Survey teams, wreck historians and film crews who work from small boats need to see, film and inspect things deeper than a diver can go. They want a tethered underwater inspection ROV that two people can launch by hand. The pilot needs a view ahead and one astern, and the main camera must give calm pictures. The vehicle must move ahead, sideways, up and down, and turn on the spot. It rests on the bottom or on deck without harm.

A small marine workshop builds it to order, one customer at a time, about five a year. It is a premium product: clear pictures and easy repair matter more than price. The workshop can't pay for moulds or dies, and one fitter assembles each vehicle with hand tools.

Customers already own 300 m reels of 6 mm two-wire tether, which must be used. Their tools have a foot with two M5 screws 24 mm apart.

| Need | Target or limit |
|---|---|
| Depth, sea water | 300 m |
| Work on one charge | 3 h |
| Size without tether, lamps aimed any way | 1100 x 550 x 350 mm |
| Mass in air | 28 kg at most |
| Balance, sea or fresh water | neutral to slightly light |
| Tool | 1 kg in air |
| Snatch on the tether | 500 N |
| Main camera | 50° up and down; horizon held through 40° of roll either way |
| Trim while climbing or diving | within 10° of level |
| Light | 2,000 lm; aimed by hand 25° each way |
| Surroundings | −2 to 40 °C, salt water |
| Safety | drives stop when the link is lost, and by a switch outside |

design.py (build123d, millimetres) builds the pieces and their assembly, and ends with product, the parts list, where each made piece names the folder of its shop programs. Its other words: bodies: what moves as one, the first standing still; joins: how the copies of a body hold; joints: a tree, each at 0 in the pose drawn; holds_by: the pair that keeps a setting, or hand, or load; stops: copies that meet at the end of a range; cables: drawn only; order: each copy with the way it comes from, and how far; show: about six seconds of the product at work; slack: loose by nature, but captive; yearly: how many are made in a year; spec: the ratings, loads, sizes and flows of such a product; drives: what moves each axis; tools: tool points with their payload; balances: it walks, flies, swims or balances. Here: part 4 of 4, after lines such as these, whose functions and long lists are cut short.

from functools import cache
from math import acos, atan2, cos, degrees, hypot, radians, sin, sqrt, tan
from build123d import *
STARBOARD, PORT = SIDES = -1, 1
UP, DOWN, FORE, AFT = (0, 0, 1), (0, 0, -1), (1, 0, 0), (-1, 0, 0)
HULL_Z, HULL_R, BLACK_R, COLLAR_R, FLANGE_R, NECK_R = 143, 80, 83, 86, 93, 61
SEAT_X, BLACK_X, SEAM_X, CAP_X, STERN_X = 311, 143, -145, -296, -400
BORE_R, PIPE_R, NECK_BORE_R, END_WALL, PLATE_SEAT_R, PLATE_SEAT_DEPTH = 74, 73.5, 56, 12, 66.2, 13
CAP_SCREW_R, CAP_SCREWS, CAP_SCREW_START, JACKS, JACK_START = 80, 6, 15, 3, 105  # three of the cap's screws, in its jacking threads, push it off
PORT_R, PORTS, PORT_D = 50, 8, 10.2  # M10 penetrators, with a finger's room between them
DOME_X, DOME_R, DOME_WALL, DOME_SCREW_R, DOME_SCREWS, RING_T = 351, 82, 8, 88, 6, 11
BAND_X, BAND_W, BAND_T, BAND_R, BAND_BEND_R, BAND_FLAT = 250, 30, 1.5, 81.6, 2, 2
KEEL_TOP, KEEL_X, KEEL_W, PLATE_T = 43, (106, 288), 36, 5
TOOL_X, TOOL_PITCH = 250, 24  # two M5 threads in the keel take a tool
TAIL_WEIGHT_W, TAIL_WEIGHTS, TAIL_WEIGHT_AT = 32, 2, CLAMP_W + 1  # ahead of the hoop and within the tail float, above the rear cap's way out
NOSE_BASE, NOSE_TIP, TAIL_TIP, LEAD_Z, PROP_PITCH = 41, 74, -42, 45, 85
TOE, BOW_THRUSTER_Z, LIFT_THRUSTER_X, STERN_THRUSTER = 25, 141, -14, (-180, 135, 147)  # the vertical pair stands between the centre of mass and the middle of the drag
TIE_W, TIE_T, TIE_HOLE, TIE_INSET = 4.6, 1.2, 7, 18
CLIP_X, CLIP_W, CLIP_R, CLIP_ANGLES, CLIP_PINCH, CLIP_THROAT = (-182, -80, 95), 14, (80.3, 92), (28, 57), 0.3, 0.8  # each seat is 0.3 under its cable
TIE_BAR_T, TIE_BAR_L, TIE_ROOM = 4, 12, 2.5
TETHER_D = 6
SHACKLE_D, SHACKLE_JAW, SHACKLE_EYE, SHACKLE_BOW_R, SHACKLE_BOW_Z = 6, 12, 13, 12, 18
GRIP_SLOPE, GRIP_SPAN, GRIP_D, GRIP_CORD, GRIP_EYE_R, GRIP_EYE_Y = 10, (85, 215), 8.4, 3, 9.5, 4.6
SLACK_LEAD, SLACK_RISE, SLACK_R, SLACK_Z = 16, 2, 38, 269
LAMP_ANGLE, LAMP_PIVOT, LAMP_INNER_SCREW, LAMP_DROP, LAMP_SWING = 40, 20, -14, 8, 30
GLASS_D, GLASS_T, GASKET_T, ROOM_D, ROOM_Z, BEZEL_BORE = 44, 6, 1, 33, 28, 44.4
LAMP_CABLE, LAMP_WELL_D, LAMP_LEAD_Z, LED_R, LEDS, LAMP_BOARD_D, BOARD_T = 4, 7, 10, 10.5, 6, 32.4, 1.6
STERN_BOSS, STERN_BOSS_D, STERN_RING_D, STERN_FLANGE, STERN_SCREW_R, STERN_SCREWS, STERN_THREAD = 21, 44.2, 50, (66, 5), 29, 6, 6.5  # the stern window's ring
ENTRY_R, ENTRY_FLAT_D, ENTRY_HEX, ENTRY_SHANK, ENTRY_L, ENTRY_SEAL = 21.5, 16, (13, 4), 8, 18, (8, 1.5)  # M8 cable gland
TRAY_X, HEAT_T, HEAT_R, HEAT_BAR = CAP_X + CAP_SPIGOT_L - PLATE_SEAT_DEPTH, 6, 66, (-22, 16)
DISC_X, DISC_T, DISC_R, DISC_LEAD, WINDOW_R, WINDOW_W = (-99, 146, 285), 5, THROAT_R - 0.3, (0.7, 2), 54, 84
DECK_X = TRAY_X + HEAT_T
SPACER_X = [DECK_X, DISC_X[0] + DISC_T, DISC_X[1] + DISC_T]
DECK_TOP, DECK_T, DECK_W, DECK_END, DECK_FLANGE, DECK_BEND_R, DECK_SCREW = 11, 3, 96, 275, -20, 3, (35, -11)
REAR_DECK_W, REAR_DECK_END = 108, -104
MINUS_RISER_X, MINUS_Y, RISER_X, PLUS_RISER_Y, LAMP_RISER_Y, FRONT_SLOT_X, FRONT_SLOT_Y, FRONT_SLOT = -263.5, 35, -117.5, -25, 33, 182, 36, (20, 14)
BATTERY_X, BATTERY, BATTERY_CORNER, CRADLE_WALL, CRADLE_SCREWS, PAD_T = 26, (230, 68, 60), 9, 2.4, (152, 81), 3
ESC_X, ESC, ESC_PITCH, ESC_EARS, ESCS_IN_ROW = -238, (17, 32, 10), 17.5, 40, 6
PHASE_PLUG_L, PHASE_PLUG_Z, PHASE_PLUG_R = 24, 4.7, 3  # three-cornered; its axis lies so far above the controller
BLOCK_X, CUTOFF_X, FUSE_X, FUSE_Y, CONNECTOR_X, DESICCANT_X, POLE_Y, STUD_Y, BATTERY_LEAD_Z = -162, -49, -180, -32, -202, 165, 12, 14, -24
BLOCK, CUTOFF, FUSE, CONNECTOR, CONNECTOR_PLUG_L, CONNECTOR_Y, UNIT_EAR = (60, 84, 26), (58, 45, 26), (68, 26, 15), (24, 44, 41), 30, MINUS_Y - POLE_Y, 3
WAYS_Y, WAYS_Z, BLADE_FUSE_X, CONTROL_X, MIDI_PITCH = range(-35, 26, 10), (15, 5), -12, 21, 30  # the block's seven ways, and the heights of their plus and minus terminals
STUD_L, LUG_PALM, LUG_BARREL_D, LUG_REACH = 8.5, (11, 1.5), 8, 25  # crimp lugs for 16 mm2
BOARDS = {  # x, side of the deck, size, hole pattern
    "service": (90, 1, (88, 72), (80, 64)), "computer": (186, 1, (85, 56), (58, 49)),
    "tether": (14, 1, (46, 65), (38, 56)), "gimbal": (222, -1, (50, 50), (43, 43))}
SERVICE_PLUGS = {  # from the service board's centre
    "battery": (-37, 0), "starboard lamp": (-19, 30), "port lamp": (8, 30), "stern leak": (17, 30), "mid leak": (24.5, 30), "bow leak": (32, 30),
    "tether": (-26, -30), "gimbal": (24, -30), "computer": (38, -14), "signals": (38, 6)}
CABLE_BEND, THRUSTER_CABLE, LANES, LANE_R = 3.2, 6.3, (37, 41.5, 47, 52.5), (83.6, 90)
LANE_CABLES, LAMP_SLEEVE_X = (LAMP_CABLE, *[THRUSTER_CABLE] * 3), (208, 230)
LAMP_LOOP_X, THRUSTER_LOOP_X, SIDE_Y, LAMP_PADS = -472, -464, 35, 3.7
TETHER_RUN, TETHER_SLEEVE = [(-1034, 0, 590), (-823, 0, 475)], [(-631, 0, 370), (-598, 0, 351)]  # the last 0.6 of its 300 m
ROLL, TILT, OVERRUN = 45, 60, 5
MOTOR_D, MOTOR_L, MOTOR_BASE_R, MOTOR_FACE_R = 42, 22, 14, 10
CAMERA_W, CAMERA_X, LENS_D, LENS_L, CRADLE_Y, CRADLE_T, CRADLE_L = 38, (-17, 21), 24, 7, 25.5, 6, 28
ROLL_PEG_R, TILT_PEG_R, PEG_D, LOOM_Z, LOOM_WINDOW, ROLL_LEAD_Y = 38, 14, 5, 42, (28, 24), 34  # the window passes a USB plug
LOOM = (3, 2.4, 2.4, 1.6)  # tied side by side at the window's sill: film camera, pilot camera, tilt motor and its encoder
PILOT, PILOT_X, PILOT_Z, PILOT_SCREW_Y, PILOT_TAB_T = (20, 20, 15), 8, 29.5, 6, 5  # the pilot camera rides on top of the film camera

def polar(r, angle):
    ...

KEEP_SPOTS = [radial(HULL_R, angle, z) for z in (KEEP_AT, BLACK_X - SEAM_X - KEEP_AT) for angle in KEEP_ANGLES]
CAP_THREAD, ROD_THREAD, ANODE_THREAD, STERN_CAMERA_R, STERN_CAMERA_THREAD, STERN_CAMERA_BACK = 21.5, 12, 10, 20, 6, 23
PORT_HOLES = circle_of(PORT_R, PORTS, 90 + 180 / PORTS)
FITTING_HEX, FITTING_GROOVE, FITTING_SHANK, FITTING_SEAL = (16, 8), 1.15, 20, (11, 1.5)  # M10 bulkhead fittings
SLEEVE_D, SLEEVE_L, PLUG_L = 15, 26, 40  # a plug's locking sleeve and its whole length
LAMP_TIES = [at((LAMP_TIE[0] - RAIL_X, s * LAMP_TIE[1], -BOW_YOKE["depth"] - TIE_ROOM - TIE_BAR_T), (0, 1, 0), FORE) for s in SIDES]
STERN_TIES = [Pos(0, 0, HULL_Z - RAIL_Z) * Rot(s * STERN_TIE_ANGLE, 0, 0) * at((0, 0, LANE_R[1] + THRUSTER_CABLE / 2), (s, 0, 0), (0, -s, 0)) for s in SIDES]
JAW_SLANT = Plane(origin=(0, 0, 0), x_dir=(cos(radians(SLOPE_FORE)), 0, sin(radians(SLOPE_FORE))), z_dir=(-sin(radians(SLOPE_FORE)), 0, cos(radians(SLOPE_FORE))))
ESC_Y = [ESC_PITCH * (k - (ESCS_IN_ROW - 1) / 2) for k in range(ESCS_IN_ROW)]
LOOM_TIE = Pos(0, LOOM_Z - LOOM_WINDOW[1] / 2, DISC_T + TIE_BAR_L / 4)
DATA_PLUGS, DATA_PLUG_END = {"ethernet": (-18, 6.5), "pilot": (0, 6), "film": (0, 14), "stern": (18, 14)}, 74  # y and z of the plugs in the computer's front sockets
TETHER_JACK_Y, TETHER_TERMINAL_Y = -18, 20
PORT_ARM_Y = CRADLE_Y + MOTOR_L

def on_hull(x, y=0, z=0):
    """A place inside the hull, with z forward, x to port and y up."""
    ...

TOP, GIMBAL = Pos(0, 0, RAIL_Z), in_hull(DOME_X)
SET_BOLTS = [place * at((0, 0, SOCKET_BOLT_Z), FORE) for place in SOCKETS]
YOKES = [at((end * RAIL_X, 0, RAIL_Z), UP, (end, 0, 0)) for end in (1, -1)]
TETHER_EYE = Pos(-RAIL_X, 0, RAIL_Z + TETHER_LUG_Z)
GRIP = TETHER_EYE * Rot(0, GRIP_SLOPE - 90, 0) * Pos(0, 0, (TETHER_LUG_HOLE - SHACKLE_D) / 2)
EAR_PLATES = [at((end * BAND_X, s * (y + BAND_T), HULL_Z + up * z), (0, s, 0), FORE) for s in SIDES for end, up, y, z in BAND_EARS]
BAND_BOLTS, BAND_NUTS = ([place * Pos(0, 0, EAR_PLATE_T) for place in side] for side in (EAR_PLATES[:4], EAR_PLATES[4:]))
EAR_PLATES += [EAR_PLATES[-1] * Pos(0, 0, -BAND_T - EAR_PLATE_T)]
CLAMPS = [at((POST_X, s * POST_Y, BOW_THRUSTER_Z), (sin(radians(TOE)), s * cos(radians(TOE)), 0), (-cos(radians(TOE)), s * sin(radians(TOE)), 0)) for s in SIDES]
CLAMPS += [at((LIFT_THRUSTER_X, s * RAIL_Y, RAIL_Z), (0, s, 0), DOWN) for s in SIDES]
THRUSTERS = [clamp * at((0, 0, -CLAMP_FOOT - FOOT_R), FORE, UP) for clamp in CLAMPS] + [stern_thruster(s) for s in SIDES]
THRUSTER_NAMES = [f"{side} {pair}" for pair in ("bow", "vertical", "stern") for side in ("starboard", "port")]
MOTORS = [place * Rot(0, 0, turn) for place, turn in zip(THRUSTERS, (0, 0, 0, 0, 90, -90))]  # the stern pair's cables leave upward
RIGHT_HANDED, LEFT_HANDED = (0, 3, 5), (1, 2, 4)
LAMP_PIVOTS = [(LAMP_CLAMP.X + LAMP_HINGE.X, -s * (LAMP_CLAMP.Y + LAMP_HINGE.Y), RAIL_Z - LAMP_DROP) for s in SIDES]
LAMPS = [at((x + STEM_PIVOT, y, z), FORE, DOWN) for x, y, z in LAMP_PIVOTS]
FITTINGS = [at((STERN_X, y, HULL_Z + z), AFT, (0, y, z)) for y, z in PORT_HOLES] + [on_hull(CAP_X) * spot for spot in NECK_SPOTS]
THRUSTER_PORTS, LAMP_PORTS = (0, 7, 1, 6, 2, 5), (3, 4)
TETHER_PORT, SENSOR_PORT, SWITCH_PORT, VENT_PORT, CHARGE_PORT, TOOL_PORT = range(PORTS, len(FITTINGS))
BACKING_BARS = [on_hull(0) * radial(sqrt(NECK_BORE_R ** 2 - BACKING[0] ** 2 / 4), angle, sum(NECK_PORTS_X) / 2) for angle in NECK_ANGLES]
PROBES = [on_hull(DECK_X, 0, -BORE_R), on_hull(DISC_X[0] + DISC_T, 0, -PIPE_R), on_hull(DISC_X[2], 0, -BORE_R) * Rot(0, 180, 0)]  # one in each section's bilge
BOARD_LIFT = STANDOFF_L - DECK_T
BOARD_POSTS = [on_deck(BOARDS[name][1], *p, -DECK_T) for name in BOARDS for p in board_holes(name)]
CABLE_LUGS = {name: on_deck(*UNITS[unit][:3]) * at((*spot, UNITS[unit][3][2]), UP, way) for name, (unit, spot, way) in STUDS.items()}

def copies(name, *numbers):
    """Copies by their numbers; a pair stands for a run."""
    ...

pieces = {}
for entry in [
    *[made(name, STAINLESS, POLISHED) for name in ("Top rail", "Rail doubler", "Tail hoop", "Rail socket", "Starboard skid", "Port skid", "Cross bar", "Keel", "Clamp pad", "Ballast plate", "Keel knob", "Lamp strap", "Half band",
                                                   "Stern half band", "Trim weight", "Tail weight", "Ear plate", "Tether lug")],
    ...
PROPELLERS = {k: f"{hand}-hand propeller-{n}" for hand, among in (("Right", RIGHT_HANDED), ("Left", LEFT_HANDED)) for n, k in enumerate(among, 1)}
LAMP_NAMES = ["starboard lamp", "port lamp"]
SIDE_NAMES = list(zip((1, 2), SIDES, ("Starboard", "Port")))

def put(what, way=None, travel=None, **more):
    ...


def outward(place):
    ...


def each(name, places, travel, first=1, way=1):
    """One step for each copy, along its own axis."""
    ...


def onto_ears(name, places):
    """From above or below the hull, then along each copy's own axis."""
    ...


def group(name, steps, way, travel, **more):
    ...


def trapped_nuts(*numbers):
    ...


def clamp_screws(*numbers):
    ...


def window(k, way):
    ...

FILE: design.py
def thruster(k):
    """A thruster is screwed to its clamp on the bench, and clamped to the frame with it."""
    n, first = k + 1, 9 + 2 * k
    side = ("Starboard", "Port")[k % 2]
    clamp, cap, way = (f"Thruster clamp-{n}", f"Thruster cap-{n}", outward(CLAMPS[k])) if k < 4 else (f"{side} knee clamp-1", f"{side} knee cap-1", (0, SIDES[k % 2], 0))
    foot = tuple(Plane(THRUSTERS[k]).x_dir)
    unit = [f"Thruster {part}-{n}" for part in ("duct", "base", "nose", "stator", "rotor")] + copies("Thruster bearing", (2 * n - 1, 2 * n)) + [PROPELLERS[k]]
    unit += copies("Duct screw", (4 * n - 3, 4 * n)) + copies("Nose screw", (2 * n - 1, 2 * n))
    steps = [put(clamp), *trapped_nuts(first, first + 1), put(unit, [-v for v in foot], 30), put(copies("Foot screw", (4 * n - 3, 4 * n)), foot, 30)]
    steps += [put(f"Clamp pin-{n}", way, 20)] if k < 4 else []
    return [*group(THRUSTER_NAMES[k] + " drive", steps, [-v for v in way], 30), put(cap, way, 20), *clamp_screws(first, first + 1)]


def gimbal_motor(n):
    return [f"Gimbal stator-{n}", f"Gimbal rotor-{n}", *copies("Gimbal motor bearing", (2 * n - 1, 2 * n))]


def sleeved(disc, k):
    return [put(disc), put(copies("Disc sleeve", (4 * k - 3, 4 * k)), FORE, 10)]


def neck_fittings(k, names):
    """Two fittings, and the backing bar that they screw into."""
    way, first = outward(BACKING_BARS[k - 1]), PORTS + 2 * k - 1
    return [put(f"Backing bar-{k}", FORE, 120), put(copies("Fitting seal", first, first + 1), way, 40), put([name + "-1" for name in names], way, 55)]


TO_PORT, TO_STARBOARD = (0, 1, 0), (0, -1, 0)
BAND_NAMES = copies("Half band", 1, 2) + copies("Stern half band", 1, 2)
DECK_STEPS = [
    put("Deck-1"), put(copies("Standoff", (1, 12)), DOWN, 12), put(copies("Standoff", (13, 16)), UP, 12), put([*copies("Grommet", 1, 2), "Small grommet-1"], UP, 12),
    put("Heat plate-1", AFT, 15), put(copies("Deck screw", 1, 2), FORE, 15), put("Leak probe-1", FORE, 10),
    put(["Terminal block-1", "Cut-off relay-1", *copies("Speed controller", (1, 6))], UP, 40), put(copies("Unit screw", (1, 4)) + copies("Controller screw", (1, 12)), UP, 40),
    put(["Service board-1", "Computer-1", "Tether interface-1"], UP, 25), put(copies("Board screw", (1, 12)), UP, 30),
    put(["Gimbal controller-1", "Main fuse-1", "Battery connector-1"], DOWN, 20), put(copies("Board screw", (13, 16)) + copies("Unit screw", (5, 8)), DOWN, 50),
    *[put(copies(name, run), way, 15) for run, way in (((1, 2), DOWN), ((3, 6), UP)) for name in ("Cable lug", "Stud nut")]]
GIMBAL_STEPS = [
    *sleeved("Gimbal disc-1", 3), put(gimbal_motor(1), FORE, 25), put(copies("Gimbal screw", (1, 4)), AFT, 15), put("Leak probe-3", AFT, 10),
    *group("yoke", [put("Gimbal yoke-1"), put(["Tilt bearing outer ring-1", "Tilt bearing inner ring-1"], TO_STARBOARD, 10)], FORE, 35), put(copies("Gimbal screw", (5, 8)), FORE, 15),
    *group("cradle", [put("Camera cradle-1"), put("Axle insert-1", TO_STARBOARD, 10), put(gimbal_motor(2), TO_PORT, 20), put(copies("Tilt screw", 1, 2), TO_STARBOARD, 65),
                      put(["Film camera-1", "Pilot camera-1"], FORE, 45), put("Camera screw-1", DOWN, 15), put(copies("Pilot camera screw", 1, 2), AFT, 35)], FORE, 45),
    put(copies("Gimbal screw", (9, 12)), TO_PORT, 15), put("Tilt axle-1", TO_STARBOARD, 20)]
TRAY_STEPS = [
    put("Rear cap-1"), put("Cap pin-1", FORE, 35), put(copies("Hull seal", 5, 6), FORE, 30), put("Stern camera-1", FORE, 160), put(copies("Stern camera screw", 1, 2), FORE, 130),
    *window(3, AFT), put("Stern window ring-1", AFT, 30), put(copies("Stern window screw", (1, STERN_SCREWS)), AFT, 35),
    *[step for k, names in enumerate((("Tether penetrator", "Depth sensor"), ("Main switch", "Vent plug"), ("Charge socket", "Tool port plug")), 1) for step in neck_fittings(k, names)],
    put(copies("Fitting seal", (1, PORTS)), AFT, 40), put(copies("Penetrator", (1, 6)) + copies("Lamp penetrator", 1, 2), AFT, 45),
    put("Anode-1", DOWN, 30), put("Anode screw-1", DOWN, 40),
    *group("deck", DECK_STEPS, FORE, 30), put(copies("Tray rod", (1, 4)), FORE, 25), put(copies("Rear spacer", (1, 4)), FORE, 590),
    *group("rear disc", sleeved("Tray disc-1", 1), FORE, 410), put("Leak probe-2", DOWN, 20), put(copies("Long spacer", (1, 4)), FORE, 400),
    *group("front disc", sleeved("Tray disc-2", 2), FORE, 160), put(copies("Short spacer", (1, 4)), FORE, 155),
    *group("battery", [put("Battery cradle-1"), put(copies("Cradle insert", (1, 4)), UP, 10), put("Battery-1", UP, 65), put("Battery pad-1", UP, 10)], DOWN, 80),
    put(copies("Cradle screw", (1, 4)), UP, 20), *group("gimbal", GIMBAL_STEPS, FORE, 50), put(copies("Tray nut", (1, 4)), FORE, 15),
    put("Gimbal cable tie-1", in_place="tied"), put("Desiccant pack-1", DOWN, 20)]
HULL_STEPS = [
    *group("rear section", [put("Rear hull section-1"), put(copies("Hull seal", 3, 4), FORE, 30)], None, None), put("Mid hull tube-1", FORE, 50),
    *group("front section", [put("Front hull section-1"), put("Hull pin-1", UP, 15), put(copies("Hull seal", 1, 2), AFT, 30)], FORE, 50),
    *each("Hull set screw", [on_hull(SEAM_X) * spot for spot in KEEP_SPOTS], 12),
    put("Dome seal-1", FORE, 10), put("Dome-1", FORE, 20), put("Dome ring-1", FORE, 120), put(copies("Dome screw", (1, DOME_SCREWS)), FORE, 35),
    *group("tray", TRAY_STEPS, AFT, 700), put(copies("Cap screw", (1, CAP_SCREWS)), AFT, 35)]
ORDER = [
    put("Top rail-1"), put("Rail doubler-1", TO_PORT, 90), put("Top rail-2", TO_PORT, 90), put("Tail hoop-1", AFT, 20), put("Tether lug-1", UP, 20),
    put(copies("Rail socket", (1, 4)), DOWN, 20), *each("Socket nut", SET_BOLTS, 10),
    *group("bow yoke", [put("Bow yoke-1"), *trapped_nuts(1, 2, 3, 4)], DOWN, 20), *group("stern yoke", [put("Stern yoke-1"), *trapped_nuts(5, 6, 7, 8)], DOWN, 20),
    put(copies("Yoke cap", (1, 4)), UP, 20), put(copies("Clamp screw", (1, 8)), UP, 25),
    *group("hull", HULL_STEPS, DOWN, 120),
    *group("saddle", [put("Keel saddle-1"), put(copies("Keel nut", 1, 2), UP, 15)], DOWN, 20),
    *[step for k, band in enumerate(BAND_NAMES, 1) for step in group(f"band {k}", [put(band), put(f"Band liner-{k}", (0, -SIDES[(k - 1) % 2], 0), 20)], (0, SIDES[(k - 1) % 2], 0), 70)],
    put("Ear plate-9", DOWN, 25), *onto_ears("Ear plate", EAR_PLATES[:8]), *onto_ears("Band bolt", BAND_BOLTS[:3]), *onto_ears("Short band bolt", BAND_BOLTS[3:]), *onto_ears("Band nut", BAND_NUTS),
    *[step for k, _, side in SIDE_NAMES for step in group(f"{side} side", [put(f"{side} skid-1"), *thruster(k - 1), *thruster(k + 3)], DOWN, 260)],
    *each("Set bolt", SET_BOLTS, 12),
    *group("keel", [put("Keel-1"), put("Cross bar-1", UP, 10), put("Keel bolt-1", UP, 30), put("Keel knob-1", DOWN, 25), put("Ballast pad-1", DOWN, 10), put("Ballast plate-2", DOWN, 10),
                    put("Ballast plate-1", DOWN, 10), put(copies("Ballast screw", 1, 2), DOWN, 35), put(copies("Trim weight", 1, 2), UP, 10),
                    put(copies("Trim weight", 3, 4), DOWN, 30), put(copies("Trim screw", (1, 4)), DOWN, 35), put(copies("Trim nut", (1, 4)), UP, 15)], DOWN, 60),
    put(copies("Keel screw", 1, 2), DOWN, 25),
    *[step for k, s, side in SIDE_NAMES for step in (
        put(f"{side} upper skid jaw-1", path=[list(JAW_SLANT.x_dir * -34), [0, 0, 2], [0, -s * 15, 0], [0, 0, -70]]), put(f"Clamp pad-{k}", UP, 15),
        *group(f"{side} lower jaw", [put(f"{side} lower skid jaw-1"), put(copies("Jaw nut", 2 * k - 1, 2 * k), DOWN, 15)], DOWN, 25), put(copies("Jaw screw", 2 * k - 1, 2 * k), UP, 35))],
    *thruster(2), *thruster(3),
    *[step for k, s, side in SIDE_NAMES for step in (
        *group(f"{side} lower lamp jaw", [put(f"{side} lower lamp jaw-1"), put(copies("Lamp nut", 2 * k - 1, 2 * k), DOWN, 15)], DOWN, 25),
        *group(LAMP_NAMES[k - 1], [put(f"Lamp body-{k}"), put(f"Lamp board-{k}", FORE, 20), put(f"Gland seal-{k}", DOWN, 10), put(f"Lamp gland-{k}", DOWN, 15),
                                   put(f"Lamp optic-{k}", FORE, 20), *window(k, FORE), put(f"Bezel-{k}", FORE, 45)], FORE, 35),
        put(f"{side} upper lamp jaw-1", UP, 20), put(f"Lamp strap-{k}", UP, 10), put([f"Lamp screw-{k}", f"Lamp pivot screw-{k}"], UP, 45))],
    *group("tail cap", [put("Tail cap-1"), put(copies("Tail weight nut", 1, 2), UP, 15), *[put(weight, DOWN, 20) for weight in copies("Tail weight", (1, TAIL_WEIGHTS))],
                        put(copies("Tail weight screw", 1, 2), DOWN, 25)], UP, 25),
    put([f"{name} float-1" for name in ("Starboard bow", "Port bow", "Starboard stern", "Port stern")], UP, 90), *group("tail float", [put("Tail float-1"), put("Chafe plate-1", UP, 10)], UP, 90),
    *group("tail clamp", [put("Tail clamp-1"), put(copies("Tail nut", 1, 2), DOWN, 15)], DOWN, 20), put(copies("Tail screw", 1, 2), UP, 35),
    *group("long float", [put("Long float-1"), put(copies("Cable clip", (1, 2 * len(CLIP_X))), DOWN, 10)], UP, 90),
    put(copies("Float washer", (1, 4)), UP, 10), put(copies("Float screw", 1, 2) + copies("Bow float screw", 1, 2), UP, 35),
    put(copies("Short cable tie", (1, 4)) + copies("Long cable tie", (1, 6)) + copies("Lamp cable tie", 1, 2) + copies("Stern cable tie", 1, 2), in_place="tied"), put(copies("Crown float", 1, 2), UP, 20),
    *group("tether's end", [put("Tether shackle-1"), put(["Tether grip-1", *copies("Grip eye", 1, 2)], in_place="threaded")], outward(GRIP), 30), put("Shackle pin-1", TO_STARBOARD, 30)]

TIED = [(f"Short cable tie-{2 * k - j}", f"{side} bow float-1", f"Top rail-{k}") for k, _, side in SIDE_NAMES for j in (0, 1)]
TIED += [(f"Long cable tie-{k + j}", f"{side} stern float-1", f"Top rail-{k}") for k, _, side in SIDE_NAMES for j in (0, 4)]
TIED += [(f"Long cable tie-{k + 2}", "Chafe plate-1", "Tail float-1", f"Top rail-{k}") for k in (1, 2)]
TIED += [*[(f"{name} cable tie-{k}", yoke) for name, yoke in (("Lamp", "Bow yoke-1"), ("Stern", "Stern yoke-1")) for k in (1, 2)], ("Gimbal cable tie-1", "Gimbal disc-1")]

JOINS = [
    # TIG welds
    ["Top rail-1", "Top rail-2", "weld"], *[[tube, f"Top rail-{k}", "weld"] for tube in ("Rail doubler-1", "Tail hoop-1", "Tether lug-1") for k in (1, 2)],
    *[[f"Rail socket-{k}", f"Top rail-{(k + 1) // 2}", "weld"] for k in range(1, 5)], *[[f"Socket nut-{k}", f"Rail socket-{k}", "weld"] for k in range(1, 5)],
    *[[f"Band liner-{k}", band, "glue"] for k, band in enumerate(BAND_NAMES, 1)], *[[f"Cable clip-{k}", "Long float-1", "glue"] for k in range(1, 2 * len(CLIP_X) + 1)],
    *[[tie, piece, "tie"] for tie, *around in TIED for piece in around], ["Chafe plate-1", "Tail float-1", "glue"],
    *[[f"Crown float-{k}", f"{side} bow float-1", "glue"] for k, _, side in SIDE_NAMES], ["Hull pin-1", "Front hull section-1", "press"], ["Cap pin-1", "Rear cap-1", "press"],
    *[[f"Disc sleeve-{4 * k + j}", disc, "glue"] for k, disc in enumerate(("Tray disc-1", "Tray disc-2", "Gimbal disc-1")) for j in range(1, 5)],
    *[[f"Standoff-{k}", "Deck-1", "press"] for k in range(1, len(BOARD_POSTS) + 1)], ["Axle insert-1", "Camera cradle-1", "press"],
    *[[f"Cradle insert-{k}", "Battery cradle-1", "press"] for k in range(1, 5)],
    # Thermal adhesive under the lamp boards
    *[[f"{piece}-{k}", f"{on}-{k}", "glue"] for k in (1, 2) for piece, on in (("Lamp board", "Lamp body"), ("Lamp optic", "Lamp board"))],
    ["Desiccant pack-1", "Deck-1", "glue"], *[[f"Leak probe-{k}", on, "glue"] for k, on in enumerate(("Heat plate-1", "Tray disc-1", "Gimbal disc-1"), 1)], ["Battery pad-1", "Battery-1", "glue"],
    ["Tilt bearing outer ring-1", "Gimbal yoke-1", "glue"], *[[name, "Deck-1", "snap"] for name in (*copies("Grommet", 1, 2), "Small grommet-1")]]


def cable(d, colour, corners, body="frame", start=()):
    """A cable in straight runs with round bends; start lists the body, place and direction of the points that come before these."""
    points = [Vector(corner) for corner in corners]
    ways = [(b - a).normalized() for a, b in zip(points, points[1:])]
    stations = [(points[0], ways[0])]
    for corner, before, after in zip(points[1:], ways, ways[1:]):
        lead = max(CABLE_BEND * d * tan(radians(before.get_angle(after)) / 2), d / 2)
        stations += [(corner - before * lead, before), (corner + after * lead, after)]
    through = [*start, *[(body, *station) for station in (*stations, (points[-1], ways[-1]))]]
    return {"d": d, "finish": f"{colour} rubber", "through": [[on, [round(v, 2) for v in point], [round(v, 3) for v in way]] for on, point, way in through]}


def inside(*points):
    """Points whose heights are from the hull's axis."""
    return [(x, y, HULL_Z + z) for x, y, z in points]


def point_on(place, x, y, z):
    return tuple((place * Pos(x, y, z)).position)


def lane(x, side, k, r=LANE_R[0]):
    """A point in one of the four lanes on the hull's shoulder."""
    up, out = polar(r, LANES[k])
    return x, side * out, HULL_Z + up


def over_band(side, k):
    return [lane(2 * BAND_W - BAND_X, side, k), lane(BAND_W - BAND_X, side, k, LANE_R[1])]


def through_tie(place, cables, k, z=0):
    """A point of one of the cables that lie side by side in a tie."""
    return point_on(place, sum(cables[:k]) + (cables[k] - sum(cables)) / 2, cables[k] / 2, z)


def to_stern(side, k, turn, port):
    """Through the tie on the stern yoke, straight aft, and round into a plug."""
    x, y, z = through_tie(YOKES[1] * STERN_TIES[SIDES.index(side)], LANE_CABLES, k)
    return [lane(-BAND_X, side, k, LANE_R[1]), (x + TIE_BAR_L, y, z), (turn, y, z), *inside(*[(x, *PORT_HOLES[port]) for x in (turn, STERN_X - PLUG_L)])]


def tether():
    """Through the grip, round a slack turn on the chafe plate, and down into its plug."""
    far, near, (aft, fore) = *map(Vector, TETHER_RUN), map(Vector, TETHER_SLEEVE)
    run = [(far, (near - far).normalized()), *[(point, (fore - aft).normalized()) for point in (near, aft, fore)]]
    run += [(point_on(GRIP, 0, 0, z), -Plane(GRIP).z_dir) for z in GRIP_SPAN[::-1]]
    plug_x, _, plug_z = point_on(FITTINGS[TETHER_PORT], 0, 0, PLUG_L)
    first, last = Vector(run[-1][0]) + (SLACK_LEAD, 0, SLACK_RISE), Vector(plug_x + plug_z - SLACK_Z, 0, SLACK_Z)
    run += [(first + (last - first) * (turn / 360) + (0, SLACK_R) + polar(SLACK_R, turn - 90), (*polar(1, turn), 0)) for turn in range(0, 361, 90)]
    return cable(TETHER_D, "#d8e030", [(plug_x, 0, plug_z + 1), (plug_x, 0, plug_z)], start=[("frame", *station) for station in run])


def from_port(port, length=10):
    """Straight out of a fitting's inner end."""
    return [point_on(FITTINGS[port], 0, 0, -FITTING_SHANK - z) for z in (0, length)]


def down_to(x, y, z, end):
    """From a height down to a terminal."""
    return inside((x, y, z), (x, y, end))


def into_plug(name, z):
    x, y = SERVICE_PLUGS[name]
    return down_to(SERVICE_X + x, y, z, BOARD_Z + BOARD_T + 1)


def into_header(y, z, aside=0):
    return down_to(HEADER_X + aside, y, z, BOARD_Z + 24)


def into_computer(name, length):
    y, z = DATA_PLUGS[name]
    return inside(*[(COMPUTER_X + DATA_PLUG_END + x, y, BOARD_Z + z) for x in (length, 0)])


def at_lug(name):
    return point_on(CABLE_LUGS[name], LUG_REACH, 0, LUG_BARREL_D / 2)


def main_lead(colour, start, x, end):
    """16 mm2: along the hull to x, across, and along the hull to its end."""
    return cable(MAIN_LEAD, colour, [start, (x, *start[1:]), (x, *end[1:]), end])


def controller_y(k):
    """The bow pair's controllers stand in the middle of the row, the stern pair's at its ends."""
    return SIDES[k % 2] * (k // 2 + 0.5) * ESC_PITCH


def thruster_cables(k):
    """From the motor to its plug; and from the socket, with a bight in the cap's neck, through the heat plate's window to its plug on the open deck."""
    side, pair, y = SIDES[k % 2], k // 2, controller_y(k)
    start = [point_on(MOTORS[k], -r, 0, LEAD_Z) for r in (15, (46, 42, 52)[pair])]
    join = [[(138, side * 82, 192), lane(110, side, 1)], [lane(LIFT_THRUSTER_X - 38, side, 2)], [(-146, side * 100, 207), lane(-152, side, 3)]][pair]
    bight_y, bight_z = ((8.75, 12), (14, -10), (27, -16))[pair]
    window_y = side * min(abs(y), 40)
    inner = inside((BIGHT_X, side * bight_y, bight_z), (TRAY_X - 10, window_y, PHASE_Z), (DECK_X + 6, window_y, PHASE_Z), (ESC_FRONT - PHASE_PLUG_L - 8, y, PHASE_Z), (ESC_FRONT - PHASE_PLUG_L, y, PHASE_Z))
    return [cable(THRUSTER_CABLE, "black", start + join + over_band(side, pair + 1) + to_stern(side, pair + 1, THRUSTER_LOOP_X, THRUSTER_PORTS[k])),
            cable(THRUSTER_CABLE, "black", from_port(THRUSTER_PORTS[k], 12) + inner)]


def controller_leads(k):
    """Plus and minus to its way in the block, and the signal pair past the block's end to the autopilot."""
    y, side, pair = controller_y(k), SIDES[k % 2], k // 2
    way, back, foot = WAYS_Y[ESC_Y.index(y) + 1], BLOCK_X - BLOCK[0] / 2, DECK_TOP + 3
    leads = [cable(2.6, colour, inside((ESC_FRONT, y + 6 * pole, foot), (ESC_FRONT + 10, y + 6 * pole, foot), (back - 6, way, DECK_TOP + z), (back, way, DECK_TOP + z)))
             for (pole, colour), z in zip(POLES, WAYS_Z)]
    low, aside, past = 33.4 - 1.7 * pair, 2.5 * (pair - 1), side * (BLOCK[1] / 2 + 1.5)
    signal = inside((ESC_FRONT, y, foot + 5.5), (ESC_FRONT + 5, y, foot + 5.5), (ESC_FRONT + 5, y, low), (back - 6, past, low), (back + BLOCK[0] + 12, past, low), (REAR_DECK_END, side * SIDE_Y, low),
                    (HEADER_X + aside, side * SIDE_Y, low), (HEADER_X + aside, side * SIDE_Y, 45))
    return leads + [cable(1.4, "white", signal + into_header(side * 16, 45, aside))]


def lamp_cables(k, side):
    """A short bight, for the lamp's swing, leads from the gland to the tie on the bow yoke."""
    place, body, (x, y, z) = LAMPS[k], LAMP_NAMES[k], through_tie(YOKES[0] * LAMP_TIES[k], [LAMP_CABLE], 0)
    start = [(body, point_on(place, r, 0, LAMP_LEAD_Z), DOWN) for r in (10, ENTRY_R + ENTRY_L)] + [("frame", (312, side * 158, 184), (-0.2, -side * 0.93, 0.3))]
    run = [(x, y + side * TIE_BAR_L / 2, z), (x, side * 72, z), (262, side * 70, 214), lane(238, side, 0, LANE_R[0] + 2.4), lane(135, side, 0, LANE_R[0] + 2.4), lane(110, side, 0), *over_band(side, 0)]
    cores = [cable(1, colour, [point_on(place, x, pole * y, z) for x, y, z in ((10, 1, LAMP_LEAD_Z), (0, LAMP_PADS / 2, LAMP_LEAD_Z), (0, LAMP_PADS / 2, ROOM_Z))], body) for pole, colour in POLES]
    riser, y, deep, low, high = RISER_X + 2.5 * side, LAMP_RISER_Y - 3, -38 - 4.5 * k, 37.5 - 4.5 * k, 39 + 4.5 * k
    inner = inside((TRAY_X - 15, 21, deep), (CONNECTOR_X, y, deep), (riser, y, deep), (riser, y, low), (CUTOFF_X, y - 5 * k, low), (TETHER_BOARD_X, y - 5 * k, high))
    return [cable(LAMP_CABLE, "black", run + to_stern(side, 0, LAMP_LOOP_X, LAMP_PORTS[k]), start=start), *cores, cable(LAMP_CABLE, "black", from_port(LAMP_PORTS[k]) + inner + into_plug(body, high))]


def probe_lead(k, name, *by):
    """From a leak probe's head to port, and up to the service board."""
    x, _, z = point_on(PROBES[k], 0, 15, 1.3)
    return cable(1.4, "white", [(x, 0, z), (x, 20, z), *inside(*by), *into_plug(name + " leak", by[-1][2])])


def along_deck(x, z, end):
    """Forward over the deck's port edge, at a height."""
    return (x, PROBE_LEAD_Y, z), (end - 12, PROBE_LEAD_Y, z), (end, PROBE_LEAD_Y, 37)


def gimbal_lead(k, colour, loop, *behind):
    """A slack loop that reaches every roll and tilt, as body, place from the dome's centre and direction; then through the tie on the gimbal disc."""
    x, y, z = through_tie(on_hull(GIMBAL_DISC_X) * LOOM_TIE, LOOM, k, TIE_W / 2)
    return cable(LOOM[k], colour, [(x, y, z), (BEHIND_DISC, y, z), *behind], start=[(body, point_on(GIMBAL, *point), way) for body, point, way in loop])


POLES, MOTOR_LEADS = ((-1, "red"), (1, "black")), ((LOOM[2], "black", -1), (LOOM[3], "grey", 1))
SERVICE_X, COMPUTER_X, TETHER_BOARD_X, GIMBAL_BOARD_X = (x for x, *_ in BOARDS.values())
BOARD_Z, HEADER_X, BATTERY_BACK, GIMBAL_DISC_X = DECK_TOP + BOARD_LIFT, COMPUTER_X - 18, BATTERY_X - BATTERY[0] / 2, DISC_X[2]
ESC_FRONT, PHASE_Z, BIGHT_X, PROBE_LEAD_Y = ESC_X + ESC[1] / 2, DECK_TOP + ESC[2] + PHASE_PLUG_Z, -332, SIDE_Y + 3.5
SOCKET_BACK, PLUG_FRONT = CONNECTOR_X - CONNECTOR[0] / 2, CONNECTOR_X + CONNECTOR[0] / 2 + CONNECTOR_PLUG_L
SOCKET_PLUS, SOCKET_CHARGE, SOCKET_MINUS = inside(*[(SOCKET_BACK, CONNECTOR_Y + y, BATTERY_LEAD_Z) for y in (-POLE_Y, 0, POLE_Y)])
RELAY_MINUS_Y, RELAY_MINUS_Z = -SIDE_Y - 3.5, (20, 44)  # its lane along the deck, and its heights there and over the relay
LOOM_X, BEHIND_DISC, TOP_LAYER, UNDER_DECK, MAIN_LEAD = GIMBAL_DISC_X + DISC_T + 3, (DECK_END + GIMBAL_DISC_X) / 2 - 1, 48, -3, 7

# Supply rails
#   14.8 V (12 to 16.8), 150 A: battery > its connector > main fuse > cut-off relay > terminal block, on 16 mm2. The block feeds the six speed
#       controllers (24 A each at full thrust, 2.5 mm2, each behind its 30 A fuse) and, behind its 7.5 A fuse, the service board.
#   16.8 V, 10 A: charge socket > connector > the battery's fuse and blocking diode, which leaves the socket's pins dead.
#   5 V, 4 A: service board > computer (1.6 A), which feeds the three cameras by USB (1 A) and the depth sensor at 3.3 V.
#   Battery voltage, each behind a fuse of its own: service board > tether interface (0.2 A), gimbal controller (1 A) and the two lamp drivers (0.7 A each).
# Drivers and inputs
#   Each thruster: its own sensorless speed controller, three cores of 1.5 mm2 in one cable, plugged at the rear cap and at the controller; a signal pair
#       from the autopilot. The sockets' leads get their plug shells once the sockets are in, are fed through the heat plate as it goes in, and are plugged on the open deck.
#   Roll and tilt motors: the gimbal controller, a three-phase cable and an encoder cable each; no brakes, no fans.
#   Each lamp: a 0.9 A constant-current driver on the service board, dimmed by the autopilot; dark, its leads are dead.
#   Leak probes and battery voltage: service board > autopilot.
#   Depth sensor (I2C) and the cut-off relay's current sensor: autopilot. Tether: one pair > tether interface > Ethernet > computer.
# Stop circuit
#   The cut-off relay's gate driver is fed from its input stud, and returns to the block's minus on a 0.5 mm2 lead of its own. The main switch on the rear cap
#   ties its control input to that minus and so holds it on; turned off, it cuts every drive. The autopilot starts disarmed, and stops
#   the thrusters on the pilot's stop button or a lost link.
CABLES = [
    tether(),
    cable(TETHER_D + 2, "black", TETHER_SLEEVE),
    *[lead for k in range(6) for lead in thruster_cables(k)],
    *[lead for k in range(6) for lead in controller_leads(k)],
    *[lead for k, side in enumerate(SIDES) for lead in lamp_cables(k, side)],
    cable(LAMP_CABLE + 2, "#e05820", [lane(x, STARBOARD, 0, LANE_R[0] + 2.4) for x in LAMP_SLEEVE_X]),
    # Charge socket, battery, connector, fuse, cut-off relay and terminal block
    cable(4, "red", from_port(CHARGE_PORT, 12) + inside((-365, 12, -30), (BIGHT_X, 4, -34), (DECK_X + 4, 8, -36), (SOCKET_BACK - 22, CONNECTOR_Y, BATTERY_LEAD_Z)) + [SOCKET_CHARGE]),
    *[cable(d, colour, inside(*[(x, y + aside, BATTERY_LEAD_Z) for x, aside in ((BATTERY_BACK, 0), (BATTERY_BACK - 14, 0), (PLUG_FRONT + 10, CONNECTOR_Y), (PLUG_FRONT, CONNECTOR_Y))]))
      for d, colour, y in ((MAIN_LEAD, "red", -POLE_Y), (4, "red", 0), (MAIN_LEAD, "black", POLE_Y))],
    main_lead("red", SOCKET_PLUS, ESC_X - 5, at_lug("fuse in")),
    main_lead("red", at_lug("fuse out"), RISER_X, at_lug("cutoff in")),
    cable(MAIN_LEAD, "red", [at_lug("cutoff out"), at_lug("plus")]),
    main_lead("black", SOCKET_MINUS, MINUS_RISER_X, at_lug("minus")),
    cable(2.2, "grey", from_port(SWITCH_PORT, 12) + inside((-362, -26, 28), (TRAY_X - 25, -16, 42), (ESC_X, -5.5, TOP_LAYER), (CUTOFF_X - 10, -5.5, TOP_LAYER))
          + down_to(CUTOFF_X + CONTROL_X, -POLE_Y, TOP_LAYER, DECK_TOP + CUTOFF[2] - 3)),
    cable(1.6, "black", inside((BLOCK_X + BLOCK[0] / 2, WAYS_Y[0] - 2, DECK_TOP + WAYS_Z[1]), (RISER_X, RELAY_MINUS_Y, RELAY_MINUS_Z[0]),
                               *[(CUTOFF_X + CONTROL_X, RELAY_MINUS_Y, z) for z in RELAY_MINUS_Z]) + down_to(CUTOFF_X + CONTROL_X, -POLE_Y - 2, RELAY_MINUS_Z[1], DECK_TOP + CUTOFF[2] - 3)),
    cable(2.2, "grey", down_to(CUTOFF_X + CONTROL_X, POLE_Y, 45, DECK_TOP + CUTOFF[2] - 3)[::-1] + inside((SERVICE_X, -7, 45)) + into_header(-7, TOP_LAYER)),
    # Service board
    *[cable(2.4, colour, inside((BLOCK_X + BLOCK[0] / 2, WAYS_Y[0], DECK_TOP + z), (CUTOFF_X, WAYS_Y[0], 24 - 2 * pole), (CUTOFF_X + 26, 2 * pole - 29, 26), (CUTOFF_X + 46, 2 * pole, 38))
            + [(x, pole * 2, z) for x, _, z in into_plug("battery", 38)]) for (pole, colour), z in zip(POLES, WAYS_Z)],
    cable(3, "red", into_plug("computer", 42)[::-1] + down_to(COMPUTER_X - 38, SERVICE_PLUGS["computer"][1], 42, BOARD_Z + 16)),
    cable(3, "grey", into_plug("signals", 50)[::-1] + into_header(0, 50)),
    cable(2.4, "red", into_plug("tether", 42)[::-1] + down_to(TETHER_BOARD_X + 7, TETHER_TERMINAL_Y, 42, BOARD_Z + 11)),
    cable(2.4, "red", into_plug("gimbal", 39)[::-1] + down_to(FRONT_SLOT_X, -31.5, 39, UNDER_DECK) + inside((FRONT_SLOT_X, -10, UNDER_DECK), (GIMBAL_BOARD_X - 24, -10, UNDER_DECK))),
    probe_lead(0, "stern", (DECK_X + 12, PROBE_LEAD_Y, -38), (RISER_X, PROBE_LEAD_Y, -38), (RISER_X, PROBE_LEAD_Y, 22), *along_deck(DISC_X[0], 30, SERVICE_X + 12)),
    probe_lead(1, "mid", *[(SPACER_X[1] + 1.3, y, z) for y, z in ((40, -38), (51, -8), (51, 18))], *along_deck(SPACER_X[1] + 17, 28, SERVICE_X + 20)),
    probe_lead(2, "bow", (FRONT_SLOT_X + 6, 40, -25), (FRONT_SLOT_X + 6, 40, 38), (FRONT_SLOT_X - 6, 30, 38)),
    # Tether, computer, sensor and cameras
    cable(2.5, "#d8e030", from_port(TETHER_PORT, 12) + inside((-352, -6, 31), (BIGHT_X, -10, 40), (TRAY_X - 15, -2.5, TOP_LAYER), (CUTOFF_X, -2.5, TOP_LAYER), (CUTOFF_X + 28, -2.5, 42))
          + down_to(TETHER_BOARD_X - 7, TETHER_TERMINAL_Y, 42, BOARD_Z + 11)),
    cable(4, "blue", down_to(TETHER_BOARD_X, TETHER_JACK_Y, 48.5, BOARD_Z + 15)[::-1] + inside((COMPUTER_X + DATA_PLUG_END + 14, TETHER_JACK_Y, 48.5)) + into_computer("ethernet", 14)),
    cable(2, "grey", inside((FRONT_SLOT_X, 27, 23), *[(FRONT_SLOT_X, y, z) for y, z in ((SIDE_Y, 23), (SIDE_Y, UNDER_DECK), (10, UNDER_DECK))], (GIMBAL_BOARD_X - 24, 10, UNDER_DECK))),
    cable(2.2, "grey", from_port(SENSOR_PORT) + inside((TRAY_X - 39, 4, 30), (TRAY_X - 26, 4, TOP_LAYER), (CUTOFF_X, 4, TOP_LAYER), (SERVICE_X, 11, TOP_LAYER)) + into_header(10, TOP_LAYER)),
    cable(3, "black", inside((STERN_X + END_WALL + STERN_CAMERA_BACK, 0, 0), (TRAY_X - 40, 0, 0), (TRAY_X - 26, 0, 51.5), (CUTOFF_X, 0, 51.5), (TETHER_BOARD_X, 18, 51),
                             (SERVICE_X, 18, 48.5), (COMPUTER_X + DATA_PLUG_END + 11, 18, 49.5)) + into_computer("stern", 11)),
    gimbal_lead(0, "black", [("camera", (-6, -8, CAMERA_W / 2), UP), ("camera", (-8, -24, 40), (-0.2, -0.95, 0.2)), ("frame", (-34, -52, 36), (-0.9, 0, -0.4)), ("frame", (-45, -18, 31.5), TO_PORT)],
                *into_computer("film", 4)),
    gimbal_lead(1, "black", [("camera", (PILOT_X + 4, 0, PILOT_Z + PILOT[1] / 2), UP), ("yoke", (-10, -6, 66), (-0.85, -0.5, 0)), ("frame", (-40, -40, 49), (-0.25, 0, -0.95)), ("frame", (-42, -14, 35.5), TO_PORT)],
                *into_computer("pilot", 8)),
    # Gimbal motors: the phases, and beside them the encoder's line
    *[cable(d, colour, inside((LOOM_X, -MOTOR_D / 2, aside), (LOOM_X, -ROLL_LEAD_Y, aside), (DECK_END - 5, -ROLL_LEAD_Y, aside), *[(x, -11, UNDER_DECK + aside) for x in (DECK_END - 15, GIMBAL_BOARD_X + 24)]))
      for d, colour, aside in MOTOR_LEADS],
    *[gimbal_lead(k, colour, [("yoke", (-1.2 * aside, PORT_ARM_Y - 3, MOTOR_D / 2), UP), ("yoke", (-16, 48 - aside, 36 - aside), (-1, 0.15, 0)), ("frame", (-48, 42 - aside, 46 - aside), (0, -0.7, 0.7)),
                              ("frame", (-48, 14, 60 - 1.2 * aside), (0.2, -1, 0)), ("frame", (-45, 3 + 1.2 * aside, 44), DOWN)],
                  *inside(*[(x, 6 + 1.5 * aside, UNDER_DECK) for x in (BEHIND_DISC, GIMBAL_BOARD_X + 24)])) for k, (_, colour, aside) in enumerate(MOTOR_LEADS, 2)]]


def propeller_angles(starboard, port, down):
    """After so many degrees of thrust ahead on each side, and downward. A right-hand propeller pulls toward its nose as its angle grows; the bow pair's noses point aft."""
    toward_nose = (-starboard, -port, down, down, starboard, port)
    return {f"{name} thruster": toward_nose[k] * (1 if k in RIGHT_HANDED else -1) for k, name in enumerate(THRUSTER_NAMES)}


product = {
    "name": "Tethered underwater inspection ROV",
    "yearly": 5,
    "pieces": pieces,
    "bodies": {
        "frame": ["Top rail-1"],
        **{f"{name} rotor": [f"Thruster rotor-{k + 1}", PROPELLERS[k]] for k, name in enumerate(THRUSTER_NAMES)},
        "yoke": ["Gimbal rotor-1", "Gimbal yoke-1", "Gimbal stator-2", *copies("Gimbal motor bearing", 3, 4), *copies("Gimbal screw", (5, 12)), "Tilt bearing outer ring-1"],
        "camera": ["Gimbal rotor-2", "Camera cradle-1", "Film camera-1", "Camera screw-1", *copies("Tilt screw", 1, 2), "Tilt bearing inner ring-1", "Axle insert-1", "Tilt axle-1",
                   "Pilot camera-1", *copies("Pilot camera screw", 1, 2)],
        "shackle": ["Tether shackle-1", "Shackle pin-1"],
        "grip": ["Tether grip-1", *copies("Grip eye", 1, 2)],
        **{name: [f"{piece}-{k}" for piece in ("Lamp body", "Lamp board", "Lamp optic", "Lamp gland", "Gland seal", "Window seal", "Window glass", "Window gasket", "Bezel")] for k, name in enumerate(LAMP_NAMES, 1)}},
    "joins": JOINS,
    "joints": [
        *[{"name": f"{name} thruster", "type": "hinge", "on": "frame", "moves": f"{name} rotor", "at": list(place.position), "axis": outward(place)} for name, place in zip(THRUSTER_NAMES, THRUSTERS)],
        {"name": "camera roll", "type": "hinge", "on": "frame", "moves": "yoke", "at": [DOME_X, 0, HULL_Z], "axis": FORE, "range": [-ROLL, ROLL]},
        {"name": "camera tilt", "type": "hinge", "on": "yoke", "moves": "camera", "at": [DOME_X, 0, HULL_Z], "axis": TO_STARBOARD, "range": [-TILT, TILT]},
        # The shackle hangs in its lug, and the grip's eyes on its bow; the tether's pull sets both
        {"name": "shackle swing", "type": "hinge", "on": "frame", "moves": "shackle", "at": list(GRIP.position), "axis": TO_PORT, "slack": True, "holds_by": "load"},
        {"name": "grip swing", "type": "hinge", "on": "shackle", "moves": "grip", "at": point_on(GRIP, 0, 0, SHACKLE_BOW_Z), "axis": list(Plane(GRIP).x_dir), "slack": True, "holds_by": "load"},
        *[{"name": f"{name} aim", "type": "hinge", "on": "frame", "moves": name, "at": pivot, "axis": UP, "range": [-LAMP_SWING, LAMP_SWING], "holds_by": [f"{side} upper lamp jaw-1", f"Lamp body-{k}"]}
          for name, pivot, (k, _, side) in zip(LAMP_NAMES, LAMP_PIVOTS, SIDE_NAMES)]],
    "stops": [{"joint": f"{name} aim", "at": s * LAMP_SWING, "between": [f"Lamp body-{k}", f"{side} lower lamp jaw-1"]} for name, (k, _, side) in zip(LAMP_NAMES, SIDE_NAMES) for s in SIDES],
    "drives": [
        *[{"joint": f"{name} thruster", "by": [f"Thruster stator-{k}", f"Thruster rotor-{k}"], "rated": 0.35, "peak": 0.5, "speed": 21000} for k, name in enumerate(THRUSTER_NAMES, 1)],
        *[{"joint": f"camera {axis}", "by": [f"Gimbal stator-{k}", f"Gimbal rotor-{k}"], "rated": 0.2, "peak": 0.3, "speed": 60} for k, axis in enumerate(("roll", "tilt"), 1)]],
    "tools": [{"on": "Keel-1", "at": [TOOL_X, 0, KEEL_TOP - PLATE_T], "payload_kg": 1}],  # in air, in place of trim weights; its lead enters by the tool port
    "balances": True,  # it swims
    "cables": CABLES,
    "order": ORDER,
    "show": [
        {"move": propeller_angles(1080, 1080, 1080), "seconds": 1.5, "steady": True},
        {"light": True, "seconds": 0.5},
        {"move": {"camera tilt": -TILT, "camera roll": -30, **propeller_angles(2160, 2160, 2160)}, "seconds": 1.5},
        {"move": {"camera tilt": 45, "camera roll": 30, **propeller_angles(1080, 3240, 3240)}, "seconds": 1.5},
        {"move": {"camera tilt": 0, "camera roll": 0, **propeller_angles(3600, 3600, 3600)}, "seconds": 1}],
    "spec": {"grams": 22500, "depth_m": 300, "volts": 14.8, "watts": 140, "run_hours": 3, "ip": 68, "use": "outdoor, wet, salt water", "celsius": [-2, 40], "ambient": 35,
             "loads": [*[{"on": "Tether lug-1", "newtons": 500, "way": way, "at": list(TETHER_EYE.position)} for way in (outward(GRIP), UP)],  # a snatch of twice its weight on the tether
                       *[{"on": f"Thruster duct-{k + 1}", "newtons": 50, "way": outward(THRUSTERS[k]), "at": list(THRUSTERS[k].position)} for k in (0, 2, 4)]]},
}
